**Background**

We sell remote-controlled animals for indoor play and want an elephant that also serves as the target in a ring-throwing game. It stands, sits, lies down, creeps forward and back, raises its head, curls and lifts its trunk, flaps its ears and opens its mouth. We assemble at our own benches and own our tooling, so types of part cost us more than numbers of parts.

**Goals**

- Build 60,000 a year at a works cost of no more than €16, without handset and packing.
- When it sits for the game, the trunk's tip stands at least 250 mm above the floor, and the trunk's root carries up to 50 g of caught rings.
- A leg that is not lifting the toy swings through 90° in 1.2 s or less.
- Every pose holds with the motors off.
- A charge lasts at least 15 minutes of constant movement.

**Constraints**

- Mass: 700 g with three throwing rings.
- Length at rest: no more than 310 mm, to suit our carton.
- Supply: 3.7 V. The pack comes out for charging on our USB lead, which ends in an XT30 socket.
- It obeys our 38 kHz infrared handset, which is a separate product.
- Children force things. Every driven joint must survive 0.85 N m, the nose 20 N pressed down, and the back 70 N pressed down. The pose may give way under the load on the back, but nothing may break. The toy will also be lifted by one ear.
- The mouth must not pinch a finger.
- The battery compartment opens only with a tool, and whatever fastens it stays with the cover.
- EN 71-1 and EN 62115 apply.
- It is used on dry indoor floors.

# The design

**What the play asks of the joints**

The toy alone may weigh about 660 g, or 6.5 N. If one pair of legs lay flat and carried all of it, the 87 mm from shoulder axle to front wheel would ask 0.56 N m. The other pair takes a share, so I estimate 0.43 N m for getting up, still to be tested. A child adds 0.85 N m at any driven joint, 20 N on the nose and 70 N on the back.

The trunk's root hinge is 145 mm above the floor when the toy stands with its head down. Lifting the trunk alone brings the tip to about 230 mm, which is too low. Sitting tilts the body by 25° and the neck adds 16°. Together they bring the tip to about 282 mm.

**Three motors for a whole animal**

A motor for each leg would let the toy steer. A gearbox with its motor weighs an estimated 65 g, so two more would take us to about 830 g, and they would strain the €16 as well. The two shoulders therefore share one shaft, and so do the hips. A third motor works everything in the head. All three use the same gearbox, 57 x 46.5 x 27 mm without its pegs, pin bosses and cord guides, so one set of moulds makes 180,000 a year.

**Holding a pose, yet giving way to a child**

Spur gears alone could let the toy sag when the power goes off. A single-start worm on a 24-tooth wheel comes first, then three spur stages: 24 x 3.6 x 2.4 x 2.8 = 580 to 1. The worm's lead angle is 5.2°, so it locks while friction stays above 0.09.

A size 130 motor at 12,000 rpm turns the output at 124°/s unloaded. I expect 95°/s at 0.2 N m, or 0.95 s for 90°. With 1.8 A at start the motor gives 1.8/2.6 x 7 = 4.8 mN m. At 33% efficiency that is about 0.9 N m, enough for the 0.43 N m of getting up.

A locked worm could break teeth when a child forces a leg, so a clutch sits between the output gear and the shaft. Its spring has a rate of 15 N/mm and is compressed by 6.5 mm, which gives 98 N. On six 35° ramps at a mean radius of 6.5 mm that is 0.45 N m before friction. With grease I expect it to lift at 0.55 to 0.75 N m and to go over at 0.85 N m at most. The dog slides on acetal splines, because friction on the steel shaft's own hexagon, which has a shorter lever, could lock the ramps.

At 0.85 N m the 5 mm hexagon shaft sees 850/(0.188 x 5³) = 36 MPa. The cross-pin holes may raise this fourfold, to 144 MPa, still below the steel's shear yield of about 0.58 x 375 = 217 MPa. The output gear's teeth, module 0.9 and 7 mm wide, take 850/12.6 = 67 N.

**Creeping without lifting a foot**

Real steps would need more driven joints. Instead each foot has a 24 mm wheel with a ten-tooth ratchet, and a pawl lets it roll forward only. Spreading and closing the legs both move the toy forward. A wheel can roll back by up to 36° before it catches, which is 7.5 mm at the tread. To go backward the toy crouches on the edges of its feet and shifts its weight.

**A trunk that is long in play and short in the carton**

With the trunk straight out the toy would be 338 mm long. Curled down it is about 274 mm. The trunk has six segments on 2 mm steel pins. A torsion spring in each hinge curls it, and one cord lifts all six. Rods from segment to segment would need more pivots in a tip only 11 mm high. The cord passes an eye above each of the first five hinges and is clamped by a screw in the nostril. Ribs inside the segments stop the five hinges beyond the root 2° past their travel.

Rings of 50 g on the root segment add 0.49 N x 10.5 mm = 5 N mm, which is under 1 N of cord at its 7 mm arm. The rings are polypropylene, 136.5 mm clear inside, against a trunk root 37 mm wide.

**One shaft works the whole head**

If the head sat directly on a gearbox shaft, 20 N at 114 mm from the neck would be 2.3 N m, and the clutch would slip. A crank with a 3.05 mm throw pushes on a link instead. The link acts 17 mm from the neck, so it carries 20 x 114/17.3 = 132 N. Even with the crank square to the link that is only 0.40 N m on the shaft. The link is glass-filled nylon, and bears on its 4 mm pin with 132/(4 x 2.4) = 14 MPa.

The same shaft carries the cord drum and two ear cams. Together they ask for:

- cord: 8 N x 9.3 mm = 74 N mm
- weight of head and trunk: 2.1 N x 80/17.3 x 3.05 = 30 N mm
- ears: about 20 N mm

The total is 0.12 N m against 0.2 N m rated. A turn of 120° takes about 1.3 s.

The jaw hangs on a zigzag spring link of about 0.2 N/mm. The crank moves it by 4.8 mm, so a finger at the lip feels about 0.4 N.

**Shells and gears from moulds**

At 60,000 a year almost every plastic piece is injection moulded. The shells are ABS with 1.9 mm walls and 1.5° of draft, split lengthwise so that each half pulls straight off its core. Screw posts, pivots, stops and board slots are moulded in. Tyres and tusks are TPE, and the infrared window and eyes are polycarbonate.

In each gear mesh acetal runs against nylon, since unlike plastics wear each other less. The shafts are cut from hexagon bar, which needs no machined drive faces for the legs.

**Power and wires**

The pack is a 600 mAh lithium-polymer cell with an XT30 plug. Three motors at an estimated 0.55 A each draw 1.65 A, so it lasts 0.6/1.65 h = 22 minutes. Each motor has its own fuse, and the power button cuts the drives without the controller.

Motors, angle sensors, speaker, pack, infrared receiver and connectors are bought. Five leads pass the neck, each with its own plug. No wire enters the legs or the trunk.

**Putting it together and opening it again**

Gearboxes come first, then legs and head. The trunk is threaded on its cord from root to tip and pinned. The head and the shoulder gearbox are joined by the link's pin and laid into the torso with the belly, boards and hip gearbox. The ears, the legs and then the pack go on last. The 32 tapping screws are all 2.3 x 8. The leg caps prise off to reach the hub screws, and the cord can be reset from outside.

**Where it stands against the brief**

- Mass: about 660 g plus 40 g of rings, with no slack; to be weighed, and any excess must come out of the shells.
- Length at rest: met, 274 mm of 310 mm when it stands with the trunk curled.
- Trunk tip: met, about 282 mm against 250 mm.
- Rings: met, three weigh 40 g; the drive has room for 50 g.
- Leg swing: 0.95 s calculated; to be tested.
- Holding poses: to be tested, as it rests on the worm's friction. Grease can bring that down to 0.05; if the worm then slips, it must be thicker, with a flatter lead.
- Playing time: 22 minutes calculated; to be tested.
- 0.85 N m at the joints: to be tested, above all the clutch's spread.
- 20 N on the nose: the drive holds by calculation, but only just. With the running load the shaft sees 0.40 + 0.12 = 0.52 N m, and the clutch may lift at 0.55. Its friction must be measured and, if it lifts early, the crank's throw reduced; shells to be tested.
- 70 N on the back: to be tested. Standing, the front legs take 24 N x 27 mm = 0.65 N m, so the clutch may let the toy squat.
- Lifting by an ear: to be tested.
- Mouth: about 0.4 N at the lip; to be tested.
- Battery cover: met, with one captive screw.
- Supply, charging lead and handset: met, with 3.7 V, XT30 and a 38 kHz receiver.
- Creeping: to be tested; backward is the slower way.
- Other movements: the drawn ranges allow standing, sitting and lying down. Head, trunk, ears and mouth move too, but only together.
- EN 71-1 and EN 62115: to be tested.
- Volume: the trunk plugs' moulds each make 6 x 60,000 = 360,000 a year; cavities and bench hours are still to be worked out.
- Cost: not costed, so the €16 stays open until parts, moulding and assembly are priced.

I accept some weak spots. The toy does not steer. It has no seals, so it must stay dry. Standing, it tips forward at an estimated 19°. A trunk forced down loads the cord with 850/9.3 = 91 N at the drum, and more in the nose through friction, so the rib that guides the cord there has a gusset. The cord, its knot and its clamp must still be specified and proved for that pull.

design.py (build123d, millimetres) builds the pieces and their assembly, and ends with product, the parts list, where each made piece names the folder of its shop programs. Part 1 of 4:

FILE: design.py
"""Remote-controlled robot elephant, sitting with its trunk raised for the ring game."""
import math
from bisect import bisect
from functools import cache
from itertools import accumulate

from build123d import *


# Pieces are drawn from the left side of the standing toy: X to the rear, Y up, Z to its left, the shoulder axis at the origin.
# A row of a sculpted body: station, low edge, high edge, crown line, depth, fullness at the low and the high edge, rake.

# Mouldings and screws
WALL = 1.9
DRAFT = 1.5
GROOVE, LINE = 0.6, 1.1
GAP, LEAD_IN = 0.3, 0.3
SCREW_D, SCREW_L, SCREW_HEAD_D, SCREW_HEAD_H = 2.3, 8, 4.4, 1.9
PILOT_D, CLEAR_D, BOSS_D = 1.8, 2.6, 4.8
WELL_D, WELL_WALL, WELL_FLOOR, SPIGOT = 5.0, 1.2, 2.4, 0.8

# Pose, in degrees from standing
SIT_TILT, SIT_HEIGHT = 24.9, 71
SHOULDER_ANGLE, HIP_ANGLE, NECK_ANGLE, EAR_ANGLE = 5, 65.5, 16, 32

# Torso
HIP = (89, -4.5)
NECK = (0, 38)
FLANK = 35
TORSO_ROWS = [
    (-33, 9, 21, 15, 7, 2.2, 2.2), (-31.5, 1, 30, 14, 16, 2.3, 2.3), (-27, -9, 41, 14, 26, 2.4, 2.5), (-18, -20.5, 53, 16, 35, 2.6, 2.6),
    (-5, -28, 62, 18, 42, 2.8, 2.4), (14, -34.5, 68, 18, 49, 3.2, 2.2), (35, -35, 71, 18, 53.5, 3.2, 2.05), (58, -35, 72, 19, 53.5, 3.2, 2),
    (80, -35, 68.5, 19, 49.5, 3, 2.1), (96, -33.5, 60.5, 18, 42, 2.8, 2.2), (108, -23, 49, 17, 31, 2.5, 2.2),
    (115, -7, 36, 16, 18, 2.2, 2.2), (118, 10, 22, 16, 5, 2, 2)]
SPINE_ROWS = [
    (16, 40, 69.5, 54, 20, 3, 4), (35, 30, 74, 54, 19, 3, 3.5), (60, 20, 76.5, 52, 14, 3, 3), (80, 10, 73, 48, 11, 3, 3),
    (97, 2, 64, 38, 9.5, 3, 3), (110, 0, 51.5, 28, 8.5, 2.5, 2.5), (118, 5, 37, 21, 6.5, 2.2, 2.2), (121, 14, 25, 19, 3.5, 2, 2)]
SHOULDER_RECESS = [(-60, 40), (-20, 33.5, 40), (15, 24, 18), (24.5, 0, 30), (28, -26, 30), (41, -55), (-60, -55)]
HIP_RECESS = [(5, -55), (31, -22, 30), (52, 2, 40), (74, 23, 30), (99, 23.5, 30), (135, 14), (135, -55)]
FLANK_STRIPE = [(56, 31), (59.5, 31), (53, 17), (45, 7), (43.5, 9), (50.5, 18.5)]
FLANK_LINES = [[(61, 31.5), (89, 34), (95, 27)], [(43, 6), (38, -1), (29, -2)], [(-34, 4.5), (-26, 3.6), (-24, 1), (-22.5, -7)],
               [(66.6, 59), (65.2, 52.8)]]
BACK_STRIPE = [(-8, 48), (26, 55.5), (38, 63), (50, 65.5), (66, 63.5), (63, 61.5), (50, 63), (39.5, 60.5), (29, 52.5), (-7, 45.5)]
TORSO_SCREWS = [(-20, -5.6), (38, 60), (76, 61), (108.5, 26), (94, -26)]
NECK_R, NECK_HALF, NECK_ARC, NECK_PIN_D, CHEST_LIP = 34, 22, (42, 228), 8, 21
LINK_ANCHOR, LINK_BEARING, LINK_PIN_D, LINK_PIN_L, LINK_PIN_Z = (-10, 16.6), 112, 4, 16, -7
BACK_HOLE_X, BACK_HOLE_D = 84, 2.4

# Legs: a row is the distance down, front edge, rear edge, crown line, depth of the outer and of the inner shell, rake
TRACK = 50
FRONT_LEG_ROWS = [
    (-23, -5, 3, -1, 1.5, 8, 0), (-21, -10.5, 8.5, -1, 3.5, 11.5, 0), (-15, -18, 16, -1, 7, 13.8, 0),
    (-5, -24, 21, -1, 10.5, 14.4, 0), (5, -27.5, 21, -2, 12, 14.4, 0),
    (15, -30.5, 17, -6, 12.5, 14.4, 0), (25, -32, 9.5, -12, 12.5, 14.2, 3), (38, -32, 0, -18, 12, 12.5, 10), (52, -31.5, -4, -19, 12, 11, 14),
    (64, -33, -4.5, -20, 13.5, 12, 17), (74, -39, -4.5, -22, 17, 15, 18)]
HIND_LEG_ROWS = [
    (-26, -6, 2, -2, 2, 8, 0), (-24, -12, 7, -3, 5, 11.5, 0), (-17, -20, 13.5, -6, 10.5, 13.8, 0),
    (-5, -25.5, 18, -9, 15, 14.4, 0), (8, -26.5, 18, -9, 16.5, 14.4, 0),
    (20, -23.5, 15.5, -7, 16.5, 14.4, 0), (32, -17.5, 13.5, -3, 16, 14, 0), (45, -9.5, 14.5, 2, 14, 12.5, 0), (56, -3, 19, 6, 12.5, 11.5, 0),
    (65, -3, 25, 9, 14.5, 13, 0), (72.5, -5, 29, 10, 17, 15, 0)]
FRONT_FOOT_ROWS = [(-11, -13, 15.5, 1, 14, 12.6, 0), (-8, -16, 17.5, 1, 16, 14.5, 0), (-4, -20.5, 18.5, 0, 18, 16.5, 0),
                   (1, -24.5, 16, -2, 19, 17, 0), (3, -24, 14.8, -3, 18.3, 16.7, 0)]
HIND_FOOT_ROWS = [(-8, -15, 14, -1, 14, 12.6, 0), (-5.5, -17.5, 15.5, -2, 16, 14.3, 0), (-2, -20, 16.5, -2, 18, 16, 0),
                  (2, -21, 17, -2, 18.7, 16.7, 0), (4.5, -20, 16, -2, 17.8, 16.2, 0)]
LEGS = {
    "front": dict(rows=FRONT_LEG_ROWS, foot=FRONT_FOOT_ROWS, wheel=(-27, -82.5), toe_up=18, pawl_turn=0, disc=(-4.5, -49), disc_d=8,
                  disc_z=7.5, cap_z=11.5, cap_slope=80, cap_line=40, ring=(18, 18), ring_gap=0, ticks=(123, -55),
                  screws=[(-15, -21), (-20, -61), (-17, 5)],
                  lines=[[(-40, -32), (-21, -37), (-7, -44)], [(-23.5, -91), (-16.5, -79)], [(-35.5, -85), (-27, -75.5)]]),
    "hind": dict(rows=HIND_LEG_ROWS, foot=HIND_FOOT_ROWS, wheel=(13, -77.5), toe_up=0, pawl_turn=54, disc=(15.5, -47), disc_d=11,
                 disc_z=10, cap_z=14, cap_slope=15, cap_line=55, ring=(16, 20.5), ring_gap=100, ticks=(138, -42),
                 screws=[(-2, -27), (8, -57), (-17.5, -4)], lines=[[(-14, -45), (0, -53)], [(8, -73.5), (9, -85)], [(-2.3, -73.5), (-2.5, -85)]])}
HOCK_STRIPE = [(-19, -9), (-18, -17), (-9, -38), (4, -54.5), (12.5, -50), (11.5, -48), (4.6, -51.3), (-7, -37), (-15.6, -16.5), (-16.5, -12)]
CAP_D, CAP_TILT, CAP_SEAT, RING_GROOVE, RING_GAP = 20, 11, 4.5, 2.2, 6
CAP_HOLE, CAP_GRIP, CAP_BARB = (2.6, 3.5), 4.3, 0.45
DISC_PEG_D, INNER_DISC_Z = 3, 5
WHEEL_D, TYRE_W, TYRE_STRETCH, RIM_D, HUB_HALF, AXLE_L = 24, 13, 0.025, 19, 7.3, 26
RATCHET_R, RATCHET_TEETH, RATCHET_W, PAWL_AT, PAWL_PIN_D = 4.8, 10, 2.2, (7.6, 4.2), 3
PAWL_LIFT, PAWL_STOP_D = 20, 2.4
ANKLE_RISE = {"front": 3, "hind": 0}  # how far the passage from the foot reaches up into the shin
TYRE_GAP = 0.8

# Head
HEAD_ROWS = [
    (-103, 38.5, 72, 49, 24.5, 3.2, 2.8), (-97, 36, 83, 50, 27, 3.1, 2.8), (-88, 32.5, 94, 53, 30.5, 2.9, 2.8),
    (-76, 27, 102, 57, 34.5, 2.7, 2.9), (-62, 21.5, 105, 60, 39, 2.6, 3),
    (-48, 20, 105.5, 62, 41, 2.6, 3.3), (-36, 23.5, 105.5, 64, 40.5, 2.6, 3.7), (-26, 33, 103, 67, 36.5, 2.5, 3.6),
    (-19.5, 48, 96, 71, 27, 2.3, 3), (-16.5, 66, 82, 74, 11, 2, 2)]
NOSE_HALF = 20.9
NOSE_OUTLINE = [(-140, 37), (-140, 62), (-97, 77.3), (-84, 77.3), (-84, 37)]
NOSE_MOUTH = [(-116.5, 85), (-116.5, 66.5), (-114.5, 63.5, 2), (-119, 58), (-133.5, 50.5, 5.2), (-109, 39.8), (-109, 30), (-150, 30), (-150, 85)]
NOSE_PLATE = [(-104, 64), (-107.5, 76.5), (-89.3, 96), (-86.5, 78), (-92, 60)]
NOSE_PLATE_HALF = 18
NOSE_TAB, NOSE_TAB_HALF = [(-105, 73), (-109, 72.5), (-109.3, 74.9), (-106.2, 78.2)], 9
NOSE_BAND, NOSE_BAND_HALF = [(-115.3, 70), (-115.3, 71.2), (-106, 74.5), (-106, 73)], 12
NOSE_RIDGES, NOSE_RIDGE_HALF = [(-93.4, 91.6), (-99.9, 84.6)], 7.5
NOSE_SEAM = [(-89.8, 84), (-91, 78.7), (-97.5, 70), (-101, 63), (-98.6, 56.5), (-100.6, 54), (-100.6, 42)]
CHIN_LINE = [(-96.3, 33), (-95, 39.5)]
COLLAR_STEPS, COLLAR_STEP = (10, 15), 0.3
CHEEK_LINE = [(-73.5, 26.5), (-70, 31), (-60, 36), (-46, 40), (-37, 47), (-32, 56), (-30, 67), (-32, 80)]
CHEEK_VENTS = [[(-36.5, 79), (-34.8, 74)], [(-34.3, 72), (-33.6, 67)], [(-33.6, 65), (-34, 60)]]
BROW_OUTLINE = [(-88.3, 0), (-87.6, 18.2), (-91.5, 18.8), (-89, 22), (-68, 23.5), (-53, 32.5), (-48.5, 30), (-55, 20), (-42, 16.5), (-31, 15), (-28, 0)]
BROW_T, BROW_SEAMS = 1.35, [[(-55.5, -19), (-57, 0), (-55.5, 19)], [(-35, -17), (-32.5, 0), (-35, 17)]]
RECEIVER, RECEIVER_X, RECEIVER_Y, RECEIVER_WINDOW = (7, 6, 4.5), -72, 99.3, 10
EYE, EYE_D, EYE_SINK, PUPIL_D = (-72, 74.5), 21, 2, 16
HEAD_SCREWS = [(-96.5, 72), (-60, 94), (-97, 44), (-24, 60)]
TUSK_ROWS = [(-118, 52, 54, 53, 3, 2, 2), (-116.5, 48.5, 54, 51.5, 4.5, 2, 2), (-112, 44, 52.5, 48.5, 5.8, 2.2, 2.2),
             (-107, 41.5, 52, 47, 6, 2.3, 2.3), (-103.6, 41, 52.5, 47, 6, 2.3, 2.3)]
TUSK_LINE = [(-116, 51.2), (-112, 48.5), (-105, 46.8)]
TUSK_PEGS, TUSK_PEG_D = [(-112.5, 48.3), (-107, 47)], 2.6
JAW_HINGE, JAW_SLOPE, JAW_OPEN, JAW_DROP, JAW_PIN_D = (-58, 26.5), 23, 23, 4, 3
JAW_TAIL, JAW_INSIDE = (11, 7.5), 10.2
JAW_ROWS = [(-30, -3, 3, 0, 3.2, 2, 2), (-28, -6.5, 6.5, 0, 4.6, 2.2, 2.2), (-22, -10.3, 10.3, 0, 5.8, 2.4, 2.4), (-12, -12, 12, 0, 6, 2.6, 2.6),
            (-3, -12, 12, 0, 5, 2.8, 2.8), (3, -11.5, 11.5, 0, 3.6, 2.8, 2.8)]
MOUTH = [(-30.8, 0), (-30.4, 6, 4), (-23, 11.3, 12), (-12, 12.9, 20), (5.4, 12.7), (5.8, 0)]

# Ears: X runs along the hinge, Y up the rim, and the dish lies behind it
EAR_ROOT, EAR_SWEEP, EAR_LEAN, EAR_SHELF = (-34, 93, 26), 48, 14, 9.6
EAR_ROWS = [
    (-8, -60, 10, -28, 11, 2.8, 2.2), (1, -69, 10.5, -28, 13.5, 2.8, 2.2), (9, -73.5, 11, -28, 15, 2.8, 2.3),
    (20, -74.5, 11, -28, 16, 2.8, 2.6), (34, -68.5, 9.5, -26, 16, 2.7, 2.8),
    (48, -56, 5.5, -22, 14, 2.5, 2.8), (60, -41, -1, -19, 10.5, 2.3, 2.5), (68, -27, -7.5, -17, 6, 2.2, 2.2), (72, -18, -13, -15.5, 2.5, 2, 2)]
EAR_HORN_ROWS = [(-2, -8.4, 10.1, 0, 8.2, 2, 2), (9, -7.5, 10.6, 1, 7, 2, 2), (18, 0.5, 10.6, 5, 3.8, 2, 2), (32, 6.2, 9.2, 7.8, 0.7, 2, 2)]
EAR_HORN_SEAT = [(-9, -8.7), (9, -8.1), (18.5, 0.3), (32.3, 5.6), (32.3, 20), (-9, 20)]
EAR_HORN_POCKET = [(12.4, 2.2), (15, 2.2), (15, -0.4), (17.8, 2), (28, 5.8), (28, 20), (2.2, 20), (2.2, 5.6), (12.4, 5.6)]
EAR_HORN_HOLLOW = [(12.4, -2.8, 8.8, 3, 4.2, 2, 2), (18, 2.3, 8.8, 5.3, 2.2, 2, 2), (22, 4.8, 8.5, 6.5, 1, 2, 2)]
EAR_INNER_EDGE = [(0.4, 0), (0.4, 8.7), (12.4, 8.7), (16.5, 26, 30), (11, 52, 20), (0.4, 65), (-12, 90), (-12, 0)]
EAR_PANEL_OUTLINE = [(9, -9), (19, -0.2), (32.7, 5.2), (33, 14), (80, 14), (80, -80), (11, -80), (11, -62, 4), (4, -56), (4, -20)]
EAR_RIM, EAR_PANEL_T, EAR_PIN_D, EAR_HEX = 4, 1.3, 10, 7.6
EAR_LINES = [[(19, -14), (32, -20), (33, -32), (46, -41)], [(17, -34), (24, -40), (22, -51), (25, -60)]]
EAR_BAND = [(28, 1.5), (44, -1.8), (55.5, -8.3), (61, -16.5), (54.5, -35), (43, -50.3), (31, -60.5), (19.5, -66), (12, -65.5)]
EAR_TICKS = [[(44, -1.8), (46, 4)], [(55.5, -32), (62, -35)], [(44.5, -48.3), (50, -53)], [(31, -60.5), (35, -66.5)], [(19.5, -66), (19.5, -73)]]
EAR_ARM, EAR_ARM_DROP, EAR_ARM_T, EAR_FINGER_D, EAR_FINGER_L = 16, 62, 3.6, 5, 8.2
EAR_NOTCH, EAR_NECK = (5, 7), 5.4
EAR_LUG_R, EAR_LUG_T, EAR_ENTRY, EAR_STOP = 6.1, 1.2, 8, (-37, 78.5, 25.3)
EAR_HOOK, EAR_HOOK_T, EAR_ANCHOR, EAR_ANCHOR_D = (8, 5.2), 1.4, (-7.5, -18.5), 2
EAR_SPRING_WIRE, EAR_SPRING_D, EAR_SPRING_FREE, EAR_SPRING_COILS = 0.35, 3.4, 12.5, 18

# Trunk: a row is the length between hinges, half height, half width, angle to the piece before it when curled and when raised
TRUNK_ROOT = (-121, 51)
TRUNK = [(21, 15.5, 18.3, -54, 44), (18.5, 13.3, 16.3, -20, 7), (15.5, 11.2, 14.3, -18, 20), (11, 9.2, 12.4, -14, 8),
         (10.5, 7.3, 10.5, -12, 4), (20, 5.5, 8.6, -3, 4)]
TRUNK_PLUG_D = (7, 7, 7, 5.5, 5.5, 5.5)
TRUNK_BAND, TIP_LINE = 0.4, [(-7.7, 5.5), (-9.6, 2)]
TRUNK_PIN_D, TRUNK_PIN_L, PLUG_STEM_D, PLUG_STEM_L = 2, (36, 32, 28, 24, 20, 16), 4, 6
TRUNK_RIB, TRUNK_OVERRUN = (0.7, 2.9), 2
# A torsion spring: wire, turns, pitch, length of the front and the rear leg, angle between the legs as raised, further angle when free
TRUNK_SPRINGS = {"root": (0.7, 11, 0.8, 10, 20, 28, 125), "large": (0.7, 4, 0.9, 8, 12, -4, 50), "small": (0.6, 3, 1.2, 5, 8, -12, 35)}
SPRING_AT, TRUNK_COIL_D = ("root", "large", "large", "small", "small", "small"), 3.2
CORD_D, CORD_EYE, CORD_LEAVES, CORD_GUIDE = 0.6, 1.2, 116, (-102.5, 4)
CORD_ARM, NOSTRIL_DEEP, CORD_SCREW_Y = (7, 6, 5.4, 3.5, 3.5, 2.3), 2.5, -0.6
CORD_RIB_RISE, GUSSET_T, GUSSET_SLOPE = 10, 1.2, 28
ROOT_BOSS_D = 9

# Gearbox, the same for shoulders, hips and head; a stage is module, pinion teeth, wheel teeth, bearing of the pinion's axle
STAGES = [(0.9, 10, 28, 0), (0.7, 10, 24, 8), (0.5, 10, 36, 75)]
WORM_MODULE, WORM_WHEEL_TEETH, WORM_PITCH_R, WORM_L, WORM_BORE = 0.5, 24, 2.75, 8, 1.98
SHIFT, BACKLASH, ROOT_FILLET = 0.3, 0.06, 0.35
CASE_OUTLINE = [(-15.5, -15.5, 15), (41.5, -15.5, 16), (41.5, 31, 5), (-15.5, 31, 6)]
CASE_HALF, CASE_WALL = 13.5, 1.4
CASE_SCREWS, CASE_PEGS, CASE_PEG_D, POST_D = [(24, -11.3), (-8.3, 23.8)], [(14, 24.5), (36, 24.5)], 3.9, 7
GEAR_PIN_D, GEAR_PIN_L, GEAR_PIN_TOP = 2, 24, 13.5
MOTOR_L, MOTOR_W, MOTOR_H, MOTOR_SET_BACK, MOTOR_TABS = 25, 20.1, 15.1, 7, (2.2, 3, -28.5)
SHAFT_FLATS, LEG_SHAFT_HALF, HEAD_SHAFT_HALF, JOURNAL_D = 5, 33.5, 36, 8
RUN = 0.12  # a side, between two mouldings that turn or slide in each other
COLLAR_Z, COLLAR_FLANGE, COLLAR_PIN_D, COLLAR_PIN_Z = 10.4, 1.5, 2, 12.4
OUTPUT_FACE, OUTPUT_FLOAT = 7, 0.5
CLUTCH_Z, CLUTCH_BACK, CLUTCH_D, CLUTCH_TOOTH, CLUTCH_RAMP = 4.3, 1.1, 15.6, 1, 55
SPLINE_ROOT, SPLINE_TIP, SPLINE_W = 3.6, 4.45, 1.8
SPRING_WIRE, SPRING_D, SPRING_FREE, SPRING_COILS = 1.6, 13, 18, 3
SHAFT_END_D, KEY_FLAT = 4.4, 1.6
HUB_D, HUB_FLATS, HUB_DEPTH = 11, 9, 7
SENSOR_D, SENSOR_T, SENSOR_PEGS, SENSOR_PINS, PIN_PITCH = 16, 3, [(-7, 8.5), (7, 8.5)], 13, 2.5

# Head drive
HEAD_SHAFT, CRANK_TURN = (-48, 70), 120
CRANK_D, CRANK_THROW, CRANK_RAISED = 14.4, 3.05, -35
LINK_T, NECK_LINK_Z, JAW_LINK_Z = 2.4, -14, -16.7
NECK_LINK_W, NECK_LINK_RIB, NECK_LINK_RIBS = 8, 3, [(18, 2.9), (26, -2.9)]
WAVES, WAVE_START, WAVE_PITCH, WAVE_HIGH, WAVE_T = 6, 11.5, 3.6, 6.9, 0.8
DRUM_R, DRUM_Z, DRUM_W, DRUM_FLANGE_R, DRUM_FLANGE_T, DRUM_TIE = 9, 16.8, 5, 12, 1.2, -40
GUARD_ARC, SADDLE_AT, SADDLE_BEARING, SADDLE_R, SADDLE_W = (150, 280), (37, 7.5), 23, 2.5, 1.4
CAM_R, CAM_THROW, CAM_RAISED, CAM_Z, CAM_W = 10.4, 3, 135, 22.5, 8
BUSH_FLANGE, BUSH_L = 1, 5.5
JAW_KEEPERS, JAW_KEEPER_TOP = (-48, -44.6), 56

# Belly and electrics
BELLY_X, BELLY_HALF, BELLY_PEGS = (-18, 74), 25, [(26, -23), (52, -23)]
BAY_X, BAY_HALF, BAY_TOP, COVER_Y, COVER_T, COVER_SCREW_X = (17.5, 59.5), 20, -22, -34.6, 1.6, 66
SPEAKER_X, SPEAKER_D, SPEAKER_Y, SPEAKER_T = -1, 28, -20.5, 4.5
SPEAKER_SLOTS = [(-6.5, 12), (0, 17), (6.5, 12)]
TONGUE_HALF, TONGUE_L, TONGUE_T = 6, 1.8, 1.4
CAPTIVE_D, CAPTIVE_L, CAPTIVE_THREAD, CAPTIVE_HEAD_D, CAPTIVE_HEAD_H, CUP_D = 2.5, 12, 5, 5, 2.1, 7.6
NUT_FLATS, NUT_H, NUT_Y = 5, 2, -23  # ISO 4032 M2.5
PACK, PACK_PLUG, BAY_HOLE_X = (38, 25, 7), (36.5, 13.4, -26.5), 53.7
XT30_W, XT30_H, XT30_SOCKET_L, XT30_PLUG_L, XT30_PITCH = 10.2, 5.2, 11, 8, 5
BUTTON_Y, BUTTON_HIGH, BUTTON_HALF, BUTTON_X, BUTTON_DEEP, BUTTON_TRAVEL = 4.7, 14.5, 4.5, -33, 6.2, 0.3
BUTTON_FLANGE, BUTTON_PLAY = 1.2, 0.5
BOARD_T, BOARD_AT, BOARD_SIZE, BOARD_RIBS = 1.6, (66, 41), (58, 60), (-20, 20)
KEY_BOARD_X, KEY_BOARD_SIZE, KEY_PADS, KEY_PITCH = -22.2, (11, 30), (1.5, 9), 3.6
WIRE_D, PLUG_PITCH, SOCKET_DEEP, PLUG_OUT, PLUG_HIGH = 1, 2, 7.6, 2, 2.5  # JST PH, side entry
# A socket on the main board: poles, the edge that it faces (degrees from the right edge), its place along that edge
SOCKETS = {"hip motor": (2, 0, -15), "head motor": (2, 90, 16.7), "shoulder motor": (2, 90, 23.7), "speaker": (2, 180, 15), "key": (2, 180, -1),
           "left eye": (2, 90, -7.3), "right eye": (2, 90, 8.7), "receiver": (3, 90, 0.7),
           "shoulder sensor": (3, 90, -24.3), "head sensor": (3, 90, -15.3), "hip sensor": (3, 180, 7)}
SUPPLY_WIRE_D, SUPPLY_PADS, SUPPLY_PITCH = 1.8, (23, 21), 4.8  # 20 AWG

# Rings
RING_D, RING_SECTION = 143, 6.5
FLOOR_RING = (40, 330)
NOSE_RING, HELD_RING = ((-43.5, 0, 136.9), (0, 90, 0)), ((-60.4, 34.6, 313.8), (44, -33, 0))


def tan(degrees):
    return math.tan(math.radians(degrees))


def polar(r, degrees, centre=(0, 0)):
    return centre[0] + r * math.cos(math.radians(degrees)), centre[1] + r * math.sin(math.radians(degrees))


def oval(x, low, high, crown, deep, n_low, n_high, rake, lean, tip):
    """Half an oval across X, standing on Z = 0. It leans in by lean and along X by tip: its draft."""
    fine = []
    for k in range(241):
        edge, n = (low, n_low) if k < 120 else (high, n_high)
        rise = math.sin(k * math.pi / 240) ** (2 / n) if k < 240 else 0
        reach = (edge - crown) * (1 - min(lean * deep / abs(edge - crown), 0.5) * rise)
        y = crown + reach * abs(math.cos(k * math.pi / 240)) ** (2 / n)
        fine.append(Vector(x + tan(rake) * (y - (low + high) / 2) + tip * deep * rise, y, deep * rise))
    run = [0, *accumulate((b - a).length for a, b in zip(fine, fine[1:]))]
    spots = [(bisect(run, s := run[-1] * k / 16) - 1, s) for k in range(1, 16)]
    points = [fine[0], *(fine[i] + (fine[i + 1] - fine[i]) * ((s - run[i]) / (run[i + 1] - run[i])) for i, s in spots), fine[-1]]
    ways = [Vector(way * tip + tan(rake) * lean, lean, way).normalized() * (run[-1] / 16) for way in (1, -1)]
    return Edge.make_spline(points, ways, parameters=list(range(17)), scale=False)


def even(rows, count):
    """Rows at even steps, on curves that pass through the given ones and never overshoot them."""
    rows = [(*r, 0)[:8] for r in rows]
    steps = [math.hypot(b[0] - a[0], max(abs(b[i] - a[i]) for i in (1, 2, 4))) for a, b in zip(rows, rows[1:])]
    rates = [[(v - u) / h for u, v in zip(a, b)] for a, b, h in zip(rows, rows[1:], steps)]
    slopes = [rates[0], *([2 * p * q / (p + q) if p * q > 0 else 0 for p, q in zip(a, b)] for a, b in zip(rates, rates[1:])), rates[-1]]
    out = []
    for i in range(count):
        s, k = i * sum(steps) / (count - 1), 0
        while k < len(steps) - 1 and s > steps[k]:
            s, k = s - steps[k], k + 1
        t, h = s / steps[k], steps[k]
        out.append([(1 + 2 * t) * (1 - t) ** 2 * a + t * (1 - t) ** 2 * h * p + t * t * (3 - 2 * t) * b + t * t * (t - 1) * h * q
                    for a, b, p, q in zip(rows[k], rows[k + 1], slopes[k], slopes[k + 1])])
    return out


def inset(rows, wall, count):
    """The rows of the surface that lies wall inside the given one (outside it, if wall is negative)."""
    if not wall:
        return even(rows, count)
    fine, first, last, out = even(rows, 600), rows[0][0], rows[-1][0], []
    stations = [r[0] for r in fine]

    def row_at(x):
        k = min(max(bisect(stations, x), 1), len(fine) - 1)
        return [a + (b - a) * (x - stations[k - 1]) / (stations[k] - stations[k - 1]) for a, b in zip(fine[k - 1], fine[k])]

    inner, outer = (min, max) if wall > 0 else (max, min)
    for row in even(rows, count):
        x = first + wall + (row[0] - first) * (1 - 2 * wall / (last - first))
        near = [(row_at(x + dx), d) for dx, d in (polar(wall, 3 * k) for k in range(61)) if first - 1e-6 <= x + dx <= last + 1e-6]
        low, high, deep = outer(r[1] + d for r, d in near), inner(r[2] - d for r, d in near), inner(r[4] - d for r, d in near)
        crown = low + (high - low) * (row[3] - row[1]) / (row[2] - row[1])
        out.append([x, low, high, crown, max(deep, 0.6), *row[5:]])
    return out


def body(rows, wall=0.0, at=Plane.XY, count=21):
    """A smooth, drafted half body on Z = 0, lofted along X through rows; with wall, the room inside it."""
    edges = [oval(*row, tan(DRAFT), tan(DRAFT) * (1 - 2 * k / (count - 1))) for k, row in enumerate(inset(rows, wall, count))]
    skin = Shell.make_loft([Wire([e]) for e in edges]).face()
    ends = sorted(skin.edges(), key=lambda e: (e @ 0.5).Z)[2:]
    rails = [e for e in skin.edges() if e not in ends]
    chords = [Edge.make_line(e @ 0, e @ 1) for e in ends]
    faces = [skin, *(Face(Wire([e, c])) for e, c in zip(ends, chords)), Face(Wire([rails[0], chords[0], rails[1], chords[1]]))]
    return Solid(Shell(faces)).fix().moved(at.location)


def outline(points, grow=0.0, z=0.0):
    """A closed wire through corners (x, y) or (x, y, radius), grown outward."""
    area = sum(a[0] * b[1] - a[1] * b[0] for a, b in zip(points, [*points[1:], points[0]]))
    points, stops = points if area > 0 else points[::-1], []
    for k, p in enumerate(points):
        a, b, c = (Vector(q[0], q[1], z) for q in (points[k - 1], p, points[(k + 1) % len(points)]))
        u, v = (b - a).normalized(), (c - b).normalized()
        turn = math.atan2(u.cross(v).Z, u.dot(v))
        out = Vector(u.Y + v.Y, -u.X - v.X).normalized()
        b += out * (grow / math.cos(turn / 2))
        r = math.copysign(max(p[2] + math.copysign(1, turn) * grow, 0.2), turn) if len(p) > 2 else 0
        stops.append((b - u * (r * math.tan(turn / 2)), b - out * (r / math.cos(turn / 2) - r), b + v * (r * math.tan(turn / 2)), r))
    edges = []
    for (a, b, c, r), after in zip(stops, [*stops[1:], stops[0]]):
        edges += ([Edge.make_three_point_arc(a, b, c)] if r else []) + [Edge.make_line(c, after[0])]
    return Wire(edges)


def prism(points, z0, z1, draft=0.0, grow=0.0):
    """An outline drawn from z0 to z1, narrowing by the draft."""
    if not draft:
        return Solid.extrude(Face(outline(points, grow, z0)), (0, 0, z1 - z0))
    return Solid.make_loft([outline(points, grow, z0), outline(points, grow - abs(z1 - z0) * tan(draft), z1)], ruled=True)


def block(points, half, edge, wall=0.0):
    """A drafted half block on Z = 0 with a bevelled edge; with wall, the room inside it."""
    top, bevel = half - wall, edge - 0.55 * wall
    levels = [(0, 0), (top - bevel, (top - bevel) * tan(DRAFT)), (top, bevel + (top - bevel) * tan(DRAFT))]
    return Solid.make_loft([outline(points, -wall - less, z) for z, less in levels], ruled=True)


def flipped(shape):
    """The same shape on the other side of the parting plane."""
    return shape.mirror(Plane.XY)


def both(half):
    return half.fuse(flipped(half))


def peg(at, d, z0, z1, draft=0.0):
    """A round peg, or the pin that forms a hole: d across at z0, narrowing toward z1 by the draft."""
    base = Plane((at[0], at[1], z0), x_dir=(1, 0, 0), z_dir=(0, 0, z1 - z0))
    if not draft:
        return Solid.make_cylinder(d / 2, abs(z1 - z0), base)
    return Solid.make_cone(d / 2, d / 2 - abs(z1 - z0) * tan(draft), abs(z1 - z0), base)


def turned(profile, at=(0, 0)):
    """A body of revolution about Z through corners (radius, z) or (radius, z, fillet)."""
    return Solid.revolve(Face(outline(profile)).moved(Plane.XZ.location), 360, Axis.Z).moved(Pos(*at))


def rectangle(x0, y0, x1, y1, r=None):
    return [(x, y, r) if r else (x, y) for x, y in ((x0, y0), (x1, y0), (x1, y1), (x0, y1))]


def hexagon(flats, angle=0, centre=(0, 0)):
    return [polar(flats / math.sqrt(3), angle + 60 * k, centre) for k in range(6)]


def stroke(line, width):
    """The outline of a line of that width."""
    sides = []
    for k, p in enumerate(line):
        way = (Vector(line[min(k + 1, len(line) - 1)]) - Vector(p)).normalized() if k < len(line) - 1 else Vector()
        way = (way + ((Vector(p) - Vector(line[k - 1])).normalized() if k else Vector())).normalized()
        sides.append([(p[0] - s * way.Y * width / 2, p[1] + s * way.X * width / 2) for s in (1, -1)])
    return [s[0] for s in sides] + [s[1] for s in sides[::-1]]


def grooves(tools, under):
    """What the tools take from a surface, down to the body under it."""
    return [s for tool in tools for s in tool.cut(under).solids()]


def boss(at, top):
    """Seat for a screw in the half that it cuts into."""
    return peg(at, BOSS_D, 0, top, -0.5)


def pilot(at, top):
    """The hole that a screw cuts into; it also cores the boss."""
    return peg(at, PILOT_D + 0.1, -SPIGOT, top, 0.55)


def well_post(at, top):
    """Tube round a screw's head in the half that it passes through."""
    return peg(at, WELL_D + 2 * WELL_WALL, 0, top, -0.6)


def well(at, top):
    """The head's room, the clearance hole and the recess that centres the boss."""
    mouth = WELL_D / 2 + (top - WELL_FLOOR) * tan(0.6)
    return turned([(0, 0), (BOSS_D / 2 + 0.2, 0), (BOSS_D / 2 + 0.1, SPIGOT), (CLEAR_D / 2, SPIGOT), (CLEAR_D / 2, WELL_FLOOR),
                   (WELL_D / 2, WELL_FLOOR), (mouth, top), (0, top)], at)


def pin_seat(at, d, mouth, end, draft=0.0):
    """A hole for a steel pin, with a lead-in at its mouth."""
    r, step = d / 2, math.copysign(LEAD_IN, end - mouth)
    return turned([(0, mouth), (r + LEAD_IN, mouth), (r, mouth + step), (r - abs(end - mouth - step) * tan(draft), end), (0, end)], at)


def depth_at(shape, at):
    """How far a half body reaches from its parting plane at this place."""
    return max(point.Z for face in shape.faces() for point, _ in face.find_intersection_points(Axis((at[0], at[1], 0), (0, 0, 1))))


# Torso

BELOW = Plane((0, 0, 0), x_dir=(1, 0, 0), z_dir=(0, 1, 0))  # plan view: X to the rear, Z down
GEARBOXES = {"shoulder": Pos(0, 0), "hip": Pos(*HIP) * Rot(0, 0, 90), "head": Pos(*HEAD_SHAFT) * Rot(0, 0, 180)}


def plan(points, y0, y1, draft=0.0, grow=0.0):
    """An outline in the plan view, drawn upward from y0 to y1."""
    return prism(points, y0, y1, draft, grow).moved(BELOW.location)


def whole(points):
    """A symmetric outline from its half, which starts and ends on the middle line."""
    return [*points, *((p[0], -p[1], *p[2:]) for p in points[-2:0:-1])]


def spot(place, at):
    return tuple((place * Pos(*at)).position)[:2]


def post(at, z, top):
    """A tube that stands on the wall and takes a peg, and the pin that cores it."""
    r = CASE_PEG_D / 2 + 0.1
    return peg(at, POST_D, z, top, -0.5), turned([(0, z), (r + 0.5, z), (r, z + 0.5), (r - (top - z) * tan(0.5), top), (0, top)], at)


def board_slot(middle, mouth, end):
    """The notch for a board in a rib that lies across X, flared at its mouth."""
    half = BOARD_T / 2 + 0.1
    return along_x([(middle + s * (half + more), z) for s in (1, -1) for more, z in ((0.9, mouth - 0.1), (0, mouth + 1), (0, end))[::s]], -120, 120)


@cache
def torso_form(wall):
    with BuildPart() as form:
        add([body(TORSO_ROWS, wall, count=27), body(SPINE_ROWS, wall)])
        add([prism(recess, FLANK - wall, 60, -4, wall) for recess in (SHOULDER_RECESS, HIP_RECESS)], mode=Mode.SUBTRACT)
    return form.part


def belly_outline():
    front, rear = BELLY_X
    return whole([(front, 0), (front + 0.6, BELLY_HALF, 8), (rear - 0.6, BELLY_HALF, 8), (rear, 0)])


def belly_bounds():
    """The belly's edge, drafted both ways from the level of its pegs."""
    level = BELLY_PEGS[0][1]
    return plan(belly_outline(), level, -50, 0.6).fuse(plan(belly_outline(), level, -5, 0.6))


def button_outline():
    return whole([(BUTTON_Y - BUTTON_HIGH / 2, 0), (BUTTON_Y - 3, BUTTON_HALF), (BUTTON_Y + 3, BUTTON_HALF), (BUTTON_Y + BUTTON_HIGH / 2, 0)])


def along_x(points, x0, x1, draft=0.0, grow=0.0):
    return prism(points, x0, x1, draft, grow).moved(Plane.YZ.location)


@cache
def torso_openings():
    """The notches in a half's rim: neck, belly, power button and back hole."""
    r = NECK_R + 0.6
    neck = turned([(0, 0), (r, 0), (r - 0.55, NECK_HALF + 0.5, 4.5), (0, NECK_HALF + 0.5)], NECK).fuse(prism(rectangle(-40, CHEST_LIP, -26, 40), 0, 17, 1))
    return [neck, plan(belly_outline(), -45, -10, grow=0.15), along_x(button_outline(), BUTTON_X - 3, BUTTON_X + 9, grow=0.2),
            peg((BACK_HOLE_X, 0), BACK_HOLE_D, 64, 82).moved(BELOW.location)]


@cache
def torso_half(screwed_from):
    """One side of the torso. The screws pass through the right one, which also anchors the neck link."""
    room, top = torso_form(WALL), 58
    sockets = [(spot(GEARBOXES[box], at), CASE_HALF + 0.1) for box in ("shoulder", "hip") for at in CASE_PEGS] + [(at, BELLY_HALF + 0.3) for at in BELLY_PEGS]
    (board_x, board_y), shoulder, pin_end = BOARD_AT, LINK_T + 0.2 - NECK_LINK_Z, LINK_PIN_L - LINK_PIN_Z + GAP
    with BuildPart() as inside:
        add([room, torso_openings()[0]])
        add([post(at, z, top)[0].cut(post(at, z, top)[1]) for at, z in sockets], mode=Mode.SUBTRACT)
        add([peg(at, HUB_D + 3.6, FLANK - 4, top, -1) for at in ((0, 0), HIP)], mode=Mode.SUBTRACT)
        stub = NECK_PIN_D / 2
        add(turned([(2.4, NECK_HALF - 3), (stub - 0.5, NECK_HALF - 3), (stub - 0.15, NECK_HALF - 2.5), (stub - 0.15, NECK_HALF + GAP),
                    (5.2, NECK_HALF + GAP), (5.5, top), (2.1, top)], NECK), mode=Mode.SUBTRACT)
        # Two gussets spread the neck's load into the side
        add([prism(rectangle(NECK[0] - 0.6, NECK[1] + s * 4.5, NECK[0] + 0.6, NECK[1] + s * 26), NECK_HALF + 1, top, -0.5) for s in (1, -1)],
            mode=Mode.SUBTRACT)
        # Notched ribs hold the two boards
        for x in BOARD_RIBS:
            rib = prism(rectangle(board_x + x - 0.6, board_y - 3, board_x + x + 0.6, board_y + 4.6), BOARD_SIZE[1] / 2 - 5, top, -0.5)
            add(rib.cut(board_slot(board_y + BOARD_T / 2, BOARD_SIZE[1] / 2 - 5, BOARD_SIZE[1] / 2 - 1.9)), mode=Mode.SUBTRACT)
        for y, notch in ((BUTTON_Y, 2), (BUTTON_Y + 4, 0)):
            rib = prism(rectangle(KEY_BOARD_X - 2, y - 0.6, KEY_BOARD_X + BOARD_T + 2.6, y + 0.6), KEY_BOARD_SIZE[1] / 2 - 3 - notch, top, -0.5)
            end = KEY_BOARD_SIZE[1] / 2 - notch
            add(rib.cut(board_slot(KEY_BOARD_X + BOARD_T / 2, end - 3, end + 0.1).rotate(Axis.Z, -90)), mode=Mode.SUBTRACT)
        add(prism(rectangle(BUTTON_X - 1, BUTTON_Y - 2, BUTTON_X + BUTTON_DEEP - BUTTON_FLANGE - BUTTON_PLAY, BUTTON_Y + 2), 0, 14, -0.5), mode=Mode.SUBTRACT)
        add([(well_post if screwed_from else boss)(at, top) for at in TORSO_SCREWS], mode=Mode.SUBTRACT)
        if screwed_from:
            # A gusseted socket carries the outer end of the neck link's pin
            gusset = stroke([polar(s * 12, LINK_BEARING, LINK_ANCHOR) for s in (1, -1)], 1.2)
            add([peg(LINK_ANCHOR, LINK_PIN_D + 4.2, shoulder, top, -0.6), prism(gusset, NECK_HALF + 1, top, -0.5)], mode=Mode.SUBTRACT)
    with BuildPart() as half:
        add(torso_form(0))
        marks = [prism(points, 3, top) for points in (FLANK_STRIPE, BACK_STRIPE, *(stroke(line, LINE) for line in FLANK_LINES))]
        add(grooves(marks, torso_form(GROOVE)), mode=Mode.SUBTRACT)
        add(inside.part, mode=Mode.SUBTRACT)
        add(torso_openings()[1:], mode=Mode.SUBTRACT)
        add([turned([(0, FLANK - 5), (HUB_D / 2 + 0.6, FLANK - 5), (HUB_D / 2 + 0.6, FLANK - 4), (HUB_D / 2 + 0.12, FLANK - 3.5),
                     (HUB_D / 2 + 0.12, FLANK + 1), (0, FLANK + 1)], at) for at in ((0, 0), HIP)], mode=Mode.SUBTRACT)
        if screwed_from:
            add([well(at, top) for at in TORSO_SCREWS], mode=Mode.SUBTRACT)
            add([pin_seat(LINK_ANCHOR, LINK_PIN_D + 0.1, shoulder, pin_end), peg(LINK_ANCHOR, 4.6, FLANK + 1, pin_end + 1.5, 0.6)], mode=Mode.SUBTRACT)
        else:
            add([peg(at, BOSS_D, 0, -SPIGOT + 0.1) for at in TORSO_SCREWS])
            add([pilot(at, min(depth_at(room, at) - 2, 17)) for at in TORSO_SCREWS], mode=Mode.SUBTRACT)
    return half.part


def make_torso_left():
    return torso_half(False)


def make_torso_right():
    with BuildPart() as half:
        add(flipped(torso_half(True)))
    return half.part


def bay_outline():
    return rectangle(BAY_X[0], -BAY_HALF, BAY_X[1], BAY_HALF, 2)


def cover_outline():
    front, rear, half = BAY_X[0] - 1.2, BAY_X[1] + 1.2, BAY_HALF + 1.2
    lug = [(rear, -4), (COVER_SCREW_X + 4, -4, 3.5), (COVER_SCREW_X + 4, 4, 3.5), (rear, 4)]
    return [(front, -half, 2.5), (rear, -half, 2.5), *lug, (rear, half, 2.5), (front, half, 2.5)]


def tongue_slot():
    """The room for the cover's tongue: the part that is open to the inside, and the part that is open to the bay."""
    edge, seat, half = BAY_X[0] - 1.35, COVER_Y + COVER_T, TONGUE_HALF + GAP
    return (plan(rectangle(edge - TONGUE_L - 0.1, -half, edge, half), seat - 0.1, BAY_TOP + 6, -0.55, -0.02),
            plan(rectangle(edge - 0.05, -half, BAY_X[0] + 0.5, half), seat - 0.5, seat + TONGUE_T + 0.3))


def upright(shape):
    return shape.moved(BELOW.location)


def make_belly():
    seat = COVER_Y + COVER_T
    ring, speaker = SPEAKER_D / 2, (SPEAKER_X, 0)
    lug, cup, cup_y, (plug_x, plug_z, plug_y) = (COVER_SCREW_X, 0), CUP_D / 2, seat + CAPTIVE_HEAD_H, PACK_PLUG
    with BuildPart() as inside:
        add(both(body(TORSO_ROWS, WALL, count=27)))
        add([plan(cover_outline(), -40, seat + 1.6, grow=1.6), plan(bay_outline(), -40, BAY_TOP + 1.6, 1, 1.9)], mode=Mode.SUBTRACT)
        add(upright(turned([(ring - 1, -40), (ring + 1.7, -40), (ring + 1.3, SPEAKER_Y + 2.5), (ring + 0.1, SPEAKER_Y + 2.5), (ring + 0.1, SPEAKER_Y),
                            (ring - 0.7, SPEAKER_Y)], speaker)), mode=Mode.SUBTRACT)
        add(upright(turned([(0, -40), (cup + 1.9, -40), (cup + 1.7, cup_y + 1.6), (cup + 0.1, cup_y + 1.6), (cup, NUT_Y + NUT_H + 0.6), (0, NUT_Y + NUT_H + 0.6)], lug)),
            mode=Mode.SUBTRACT)
        add([plan(rectangle(x - 2, s * (BAY_HALF + 1), x + 2, s * (BELLY_HALF + 2)), -40, y + CASE_PEG_D / 2 + 0.4, 0.6, 0.25)
             for x, y in BELLY_PEGS for s in (1, -1)], mode=Mode.SUBTRACT)
    with BuildPart() as belly:
        add(both(body(TORSO_ROWS, count=27)))
        add(inside.part, mode=Mode.SUBTRACT)
        add(belly_bounds(), mode=Mode.INTERSECT)
        r, end = CASE_PEG_D / 2, BELLY_HALF + 4.5
        add([turned([(0, s * (BELLY_HALF - 0.5)), (r, s * (BELLY_HALF - 0.5)), (r, s * (end - 0.5)), (r - 0.5, s * end), (0, s * end)], at)
             for at in BELLY_PEGS for s in (1, -1)])
        add([plan(cover_outline(), -40, seat, grow=0.15), plan(bay_outline(), seat - 1, BAY_TOP, 1)], mode=Mode.SUBTRACT)
        add(list(tongue_slot()), mode=Mode.SUBTRACT)
        # Ribs locate the pack, part it from its plug and seat the plug
        add(plan(rectangle(BAY_X[0] + 8, PACK[1] - BAY_HALF + 0.7, BAY_X[1] + 0.5, PACK[1] - BAY_HALF + 1.9), BAY_TOP + 0.5, BAY_TOP - 6, 0.7))
        for end, s in zip(BAY_X, (-1, 1)):
            stop = sum(BAY_X) / 2 + s * (PACK[0] / 2 + 0.2)
            add([plan(rectangle(stop, z - 0.6, end + s * 0.3, z + 0.6), BAY_TOP + 0.5, BAY_TOP - 6, 0.7) for z in (5 - BAY_HALF, PACK[1] - 5 - BAY_HALF)])
        add([plan(rectangle(plug_x + x - 0.6, plug_z - 4, plug_x + x + 0.6, plug_z + 4), BAY_TOP + 0.5, plug_y + XT30_H / 2 + 0.1) for x in (-4, 7)])
        add([upright(peg((plug_x + x, plug_z), 2, BAY_TOP + 0.5, plug_y, 0.6)) for x in (-XT30_PLUG_L - 1.3, XT30_SOCKET_L + 1.3)])
        # The supply lead's socket passes this opening in the roof
        across, along = XT30_W / 2 + 0.5, XT30_H / 2 + 0.6
        add(plan(rectangle(BAY_HOLE_X - along, plug_z - across, BAY_HOLE_X + along, plug_z + across, 1), BAY_TOP - 1, BAY_TOP + 3), mode=Mode.SUBTRACT)
        # The cover's cup seats under a nut, which the hip gearbox shuts in
        add([upright(turned([(0, seat - 1), (cup + 0.2, seat - 1), (cup + 0.15, cup_y), (1.8, cup_y), (1.5, NUT_Y), (0, NUT_Y)], lug)),
             plan(hexagon(NUT_FLATS - 0.04, 0, lug), NUT_Y, NUT_Y + 3)], mode=Mode.SUBTRACT)
        add([plan(rectangle(SPEAKER_X - long / 2, z - 1.4, SPEAKER_X + long / 2, z + 1.4, 1.2), -40, SPEAKER_Y) for z, long in SPEAKER_SLOTS],
            mode=Mode.SUBTRACT)
    return belly.part


def make_battery_cover():
    with BuildPart() as cover:
        with BuildSketch():
            add(Face(outline(cover_outline())))
        extrude(amount=COVER_T)
        with BuildSketch(Plane.XY.offset(COVER_T)):
            add(Face(outline(bay_outline(), -0.25)))
            add(Face(outline(bay_outline(), -1.45)), mode=Mode.SUBTRACT)
        extrude(amount=1.5)
        add(prism(rectangle(BAY_X[0] - 1.2 - TONGUE_L, -TONGUE_HALF, BAY_X[0] + 1, TONGUE_HALF, 0.8), COVER_T, COVER_T + TONGUE_T))
        # Two ribs keep the pack and its plug in place, with room for the cell to swell
        add([prism(rectangle(x - 0.6, 2.5 - BAY_HALF, x + 0.6, BAY_HALF - 2.5), COVER_T, BAY_TOP - PACK[2] - 0.7 - COVER_Y, 0.7)
             for x in (BAY_X[0] + 16.5, BAY_X[1] - 13.5)])
        # A cup sinks the screw's head; its floor is tapped, and keeps the screw by the waist
        add(peg((COVER_SCREW_X, 0), CUP_D, COVER_T, COVER_T + CAPTIVE_HEAD_H, 0.6))
        add([peg((COVER_SCREW_X, 0), CAPTIVE_HEAD_D + 0.4, 0, CAPTIVE_HEAD_H, 0.6), peg((COVER_SCREW_X, 0), CAPTIVE_D, 0, 5)], mode=Mode.SUBTRACT)
    return cover.part


def make_power_button():
    """Z runs from its face into the chest."""
    shape = [(p[0] - BUTTON_Y, p[1]) for p in button_outline()]
    with BuildPart() as button:
        add(prism(shape, BUTTON_DEEP, -2.5, 0.7))
        add(Solid.make_box(30, 30, 10, Plane((-15, -15, -10.3))).moved(Rot(0, 9, 0)), mode=Mode.SUBTRACT)
        add(prism(rectangle(-3, -BUTTON_HALF - 2, 3, BUTTON_HALF + 2, 1), BUTTON_DEEP - BUTTON_FLANGE, BUTTON_DEEP))
        add(prism(shape, BUTTON_DEEP, 1.8, 0.7, -1.2), mode=Mode.SUBTRACT)
        add(peg((0, 0), 2.4, 1.7, BUTTON_DEEP, 0.7))
    return button.part


# Legs

DOWN = Plane((0, 0, 0), x_dir=(0, -1, 0), z_dir=(0, 0, 1))


def leg_rows(rows, inner):
    """The inner shell is flat beside the torso and round at the shin; the outer one falls off toward the rear."""
    fullness = lambda d: (min(max(4.6 - d / 18, 2.4), 3.8), min(max(4 - d / 12, 1.8), 3.6)) if inner else (2.6, min(max(2 + d / 70, 2), 2.7))
    return [(d, front, rear, crown, shell if inner else out, *fullness(d), rake) for d, front, rear, crown, out, shell, rake in rows]


def foot_plane(leg):
    return Plane(Pos(*LEGS[leg]["wheel"]) * Rot(0, 0, -LEGS[leg]["toe_up"]) * DOWN.location)


def cap_place(leg):
    return Pos(0, 0, CAP_SEAT + LEGS[leg]["cap_z"] - LEGS["front"]["cap_z"]) * Rot(0, 0, LEGS[leg]["cap_slope"])


@cache
def leg_form(leg, inner, wall):
    sizes = LEGS[leg]
    shin, foot = leg_rows(sizes["rows"], inner), [(*r[:5], 2.6, 2.8) for r in leg_rows(sizes["foot"], inner)]
    with BuildPart() as form:
        add([body(shin, wall, DOWN, 25), body(foot, wall, foot_plane(leg), 9)])
        if wall:
            front, rear, half = foot[0][1] + wall + 0.2, foot[0][2] - wall - 0.2, foot[0][4] - wall - 0.2
            add(body([(x, front, rear, foot[0][3], half, 2.4, 2.4) for x in (foot[0][0] - ANKLE_RISE[leg], foot[1][0], foot[2][0] - 1)],
                     0, foot_plane(leg), 4))
            if leg == "hind":
                # The hind wheel stands high in its foot, so the ankle is hollowed round the tyre
                rim, side = WHEEL_D / 2 + TYRE_GAP, TYRE_W / 2 + TYRE_GAP
                add(turned([(0, 0), (rim + side * tan(DRAFT), 0), (rim, side, 1 + TYRE_GAP), (0, side)], sizes["wheel"]))
        r, z = sizes["disc_d"] / 2 + 0.9 - wall, (INNER_DISC_Z if inner else sizes["disc_z"]) - wall
        add(turned([(0, 0), (r + 0.3, 0), (r, z, 3 - wall) if inner else (r, z), (0, z)], sizes["disc"]))
    return form.part


def wheel_place(leg):
    return Pos(*LEGS[leg]["wheel"]) * Rot(0, 0, LEGS[leg]["pawl_turn"])


@cache
def wheel_window(leg):
    tyre = prism(rectangle(-1, -WHEEL_D / 2 - 0.8, 7, WHEEL_D / 2 + 0.8), -1, HUB_HALF + 0.5, 1)
    ratchet = prism(rectangle(-0.5, -RATCHET_R - 0.8, 7, RATCHET_R + 0.8), 0, HUB_HALF + RATCHET_W + 0.4, 1)
    return tyre.fuse(ratchet).moved(foot_plane(leg).location)

@cache
def leg_shell(leg, inner):
    """The inner or the outer shell of a leg with its foot, standing on the parting plane."""
    sizes, top = LEGS[leg], 24
    room, axle_z = leg_form(leg, inner, WALL), HUB_HALF + RATCHET_W + 0.4
    face, seat = TRACK - FLANK - 0.6, cap_place(leg).position.Z
    with BuildPart() as inside:
        add(room)
        add([(well_post if inner else boss)(at, top) for at in sizes["screws"]], mode=Mode.SUBTRACT)
        add(peg(sizes["wheel"], 5, axle_z, top, -0.5), mode=Mode.SUBTRACT)
        add(prism(hexagon(HUB_FLATS + 4), face - HUB_DEPTH - WELL_FLOOR, top, -1) if inner else peg((0, 0), CAP_D + 3.6, seat - WALL, top, -1),
            mode=Mode.SUBTRACT)
        if not inner:
            add([peg((0, 0), CAP_D - 8, seat - CAP_GRIP, top, -1),
                 peg(sizes["disc"], sizes["disc_d"] + 3.2, sizes["disc_z"] - WALL, top,
                     -1).intersect(body(leg_rows(sizes["rows"], inner), 0, DOWN, 25)).solid()], mode=Mode.SUBTRACT)
    with BuildPart() as shell:
        add(leg_form(leg, inner, 0))
        marks = [prism(stroke(line, LINE), 1.5, top) for line in sizes["lines"]]
        if not inner:
            wide, high = sizes["ring"]
            ring = [Face(Wire.make_ellipse(wide - less, high - less, Plane.XY.offset(1.5))) for less in (0, RING_GROOVE)]
            ray = lambda angle, end, width: prism(stroke([polar(CAP_D / 2 - 1, angle), polar(end, angle)], width), 1.5, top)
            marks.append(Solid.extrude(ring[0].cut(ring[1]).face(), (0, 0, top)).cut(ray(sizes["ring_gap"], top, RING_GAP)))
            marks += [ray(angle, (wide + high) / 2 - RING_GROOVE - 0.8, LINE) for angle in sizes["ticks"]]
            if leg == "hind":
                marks.append(prism(HOCK_STRIPE, 1.5, top))
        add(grooves(marks, leg_form(leg, inner, GROOVE)), mode=Mode.SUBTRACT)
        add(inside.part, mode=Mode.SUBTRACT)
        add([wheel_window(leg), peg(sizes["wheel"], GEAR_PIN_D + 0.05, axle_z - 1, AXLE_L / 2 + 0.1),
             peg(sizes["wheel"], 1.5, axle_z, depth_at(room, sizes["wheel"]), 0.6)], mode=Mode.SUBTRACT)
        if inner:
            add([well(at, top) for at in sizes["screws"]], mode=Mode.SUBTRACT)
            add([prism(hexagon(HUB_FLATS + 0.1), face - HUB_DEPTH, top, -0.5), peg((0, 0), CLEAR_D, 0, face)], mode=Mode.SUBTRACT)
            if leg == "hind":
                recess = peg(sizes["disc"], sizes["disc_d"] - 4.4, INNER_DISC_Z - 0.4, INNER_DISC_Z + 0.1)
                add(grooves([recess], body(leg_rows(sizes["rows"], inner), 0, DOWN, 25)), mode=Mode.SUBTRACT)
        else:
            add([peg(at, BOSS_D, 0, -SPIGOT + 0.1) for at in sizes["screws"]])
            add([pilot(at, depth_at(room, at) - 0.2) for at in sizes["screws"]], mode=Mode.SUBTRACT)
            add([peg((0, 0), CAP_D + 0.4, seat, top, -1), prism(rectangle(-CAP_HOLE[0], -CAP_HOLE[1], *CAP_HOLE), -CAP_GRIP - 0.5, 1).moved(cap_place(leg))],
                mode=Mode.SUBTRACT)
            add([peg(sizes["disc"], sizes["disc_d"] + 0.3, sizes["disc_z"], top, -1), peg(sizes["disc"], DISC_PEG_D, 1, top)], mode=Mode.SUBTRACT)
    return shell.part


def right_facing(leg, inner):
    """A shell on the right of its leg's parting plane. Its foot carries the pawl's pin and stop."""
    r, z = PAWL_PIN_D / 2, HUB_HALF + RATCHET_W + 0.2
    pin = turned([(0, HUB_HALF + 0.2), (r, HUB_HALF + 0.2), (r, z), (r + 0.7, z), (r + 0.9, 24), (0, 24)], spot(wheel_place(leg), PAWL_AT))
    stop = peg(spot(wheel_place(leg), pawl_stop()), PAWL_STOP_D, HUB_HALF + GAP, 24, -0.55)
    with BuildPart() as shell:
        add(flipped(leg_shell(leg, inner)))
        add([flipped(part.intersect(leg_form(leg, inner, WALL / 2)).solid()) for part in (pin, stop)])
    return shell.part


def make_front_leg_left_outer():
    return leg_shell("front", False)


def make_front_leg_left_inner():
    return right_facing("front", True)


def make_front_leg_right_outer():
    return right_facing("front", False)


def make_front_leg_right_inner():
    return leg_shell("front", True)


def make_hind_leg_left_outer():
    return leg_shell("hind", False)


def make_hind_leg_left_inner():
    return right_facing("hind", True)


def make_hind_leg_right_outer():
    return right_facing("hind", False)


def make_hind_leg_right_inner():
    return leg_shell("hind", True)


def cap_dome(wall):
    """The cap's face slopes down along X, as the leg does."""
    high, r = LEGS["front"]["cap_z"] - CAP_SEAT, 45
    return Solid.make_sphere(r - wall, Plane.YZ).moved(Pos(0, 0, high) * Rot(0, CAP_TILT, 0) * Pos(0, 0, -r) * Rot(90, 0, 0))


def cap_fingers():
    """Two fingers snap behind the leg's boss. A blade prises the cap off to reach the hub screw."""
    wide, out = CAP_HOLE[0] - 0.25, CAP_HOLE[1] - 0.1
    barb, ledge, end = CAP_HOLE[1] + CAP_BARB, -CAP_GRIP - 0.1, -CAP_GRIP - 1.8
    profile = [(out - 0.95, end), (out - 0.2, end), (barb, ledge - 0.3), (barb, ledge), (out, ledge), (out, 0), (barb, 0), (barb + 0.1, 10), (out - 1.12, 10)]
    taper = prism(rectangle(-wide, -6, wide, 6), end, 10, -0.55)
    return [along_x([(s * y, z) for y, z in profile], -5, 5).intersect(taper).solid() for s in (1, -1)]


def leg_cap(leg):
    line = LEGS[leg]["cap_line"] - LEGS[leg]["cap_slope"]
    with BuildPart() as inside:
        add(peg((0, 0), CAP_D - 2.8, 0, 12, 1))
        add(cap_dome(1.7), mode=Mode.INTERSECT)
    with BuildPart() as cap:
        add(peg((0, 0), CAP_D, 0, 12, 1))
        add(cap_dome(0), mode=Mode.INTERSECT)
        marks = [prism(stroke([polar(CAP_D / 2 + 1, line), polar(CAP_D / 2 + 1, line + 180)], LINE), 0, 12),
                 *(prism(stroke([polar(6, a), polar(CAP_D / 2 + 1, a)], 3), 0, 12) for a in (line, line + 180))]
        add(grooves(marks, cap_dome(GROOVE)), mode=Mode.SUBTRACT)
        add(inside.part, mode=Mode.SUBTRACT)
        add([finger.intersect(cap_dome(1.1)).solid() for finger in cap_fingers()])
    return cap.part


def make_joint_cap():
    return leg_cap("front")


def make_hip_cap():
    return leg_cap("hind")


def leg_disc(d):
    with BuildPart() as disc:
        add(turned([(0, -2.6), (DISC_PEG_D / 2 - 0.3, -2.6), (DISC_PEG_D / 2 - 0.03, -2.2), (DISC_PEG_D / 2 - 0.03, 0),
                    (d / 2, 0), (d / 2, 1.6, 0.6), (0, 1.6)]))
        add(peg((0, 0), d - 4.4, 1.2, 2) if d > 10 else prism(rectangle(0, -0.5, d, 0.5), 1.2, 2), mode=Mode.SUBTRACT)
    return disc.part


def make_knee_disc():
    return leg_disc(LEGS["front"]["disc_d"])


def make_hock_disc():
    return leg_disc(LEGS["hind"]["disc_d"])


def make_tyre():
    with BuildPart() as tyre:
        Cylinder(WHEEL_D / 2, TYRE_W)
        fillet(tyre.edges().filter_by(GeomType.CIRCLE), 1)
        Hole(RIM_D / 2 * (1 - TYRE_STRETCH))
    return tyre.part


def wheel_hub(ratchet):
    """Half a hub; the two halves meet in the middle of the tyre."""
    rim, bore = RIM_D / 2, GEAR_PIN_D / 2 + 0.08
    with BuildPart() as hub:
        add(turned([(bore, 0), (2.4, 0), (2.5, HUB_HALF - 1.6), (rim - 1.5, HUB_HALF - 1.6), (rim - 1.4, 0), (rim - 0.3, 0),
                    (rim, 0.4), (rim, TYRE_W / 2), (rim + 0.7, TYRE_W / 2),
                    (rim + 0.7, HUB_HALF, 0.4), (2.4, HUB_HALF), (2.4, HUB_HALF + RATCHET_W + 0.2), (bore, HUB_HALF + RATCHET_W + 0.2)]))
        if ratchet:
            pitch = 360 / RATCHET_TEETH
            teeth = [polar(r, -86 - k * pitch - a) for k in range(RATCHET_TEETH) for r, a in ((RATCHET_R - 1.1, 0), (RATCHET_R, 1), (RATCHET_R, 7))]
            add(prism(teeth, HUB_HALF, HUB_HALF + RATCHET_W).cut(peg((0, 0), 4, 0, 20)))
    return hub.part


def make_wheel_hub():
    return wheel_hub(False)


def make_ratchet_hub():
    return wheel_hub(True)


# Head

def ear_plane(side=1):
    """X along an ear's hinge, Y up, Z forward for the left ear (side 1)."""
    x, y, z = EAR_ROOT
    out = polar(1, EAR_SWEEP)
    return Plane((x, y, side * z), x_dir=(out[0], 0, side * out[1]), z_dir=(-side * out[1], 0, out[0]))


@cache
def eye_plane():
    """The left lens's seat, square to the cheek."""
    point, normal = max((hit for face in body(HEAD_ROWS).faces() for hit in face.find_intersection_points(Axis((*EYE, 0), (0, 0, 1)))),
                        key=lambda hit: hit[0].Z)
    return Plane(point - normal * EYE_SINK, x_dir=Vector(0, 1, 0).cross(normal), z_dir=normal)


def jaw_plane():
    """X to the rear along the shut jaw, Z down through it, the origin on its hinge."""
    return Plane((*JAW_HINGE, 0), x_dir=(*polar(1, -JAW_SLOPE), 0), z_dir=(*polar(1, -JAW_SLOPE - 90), 0))
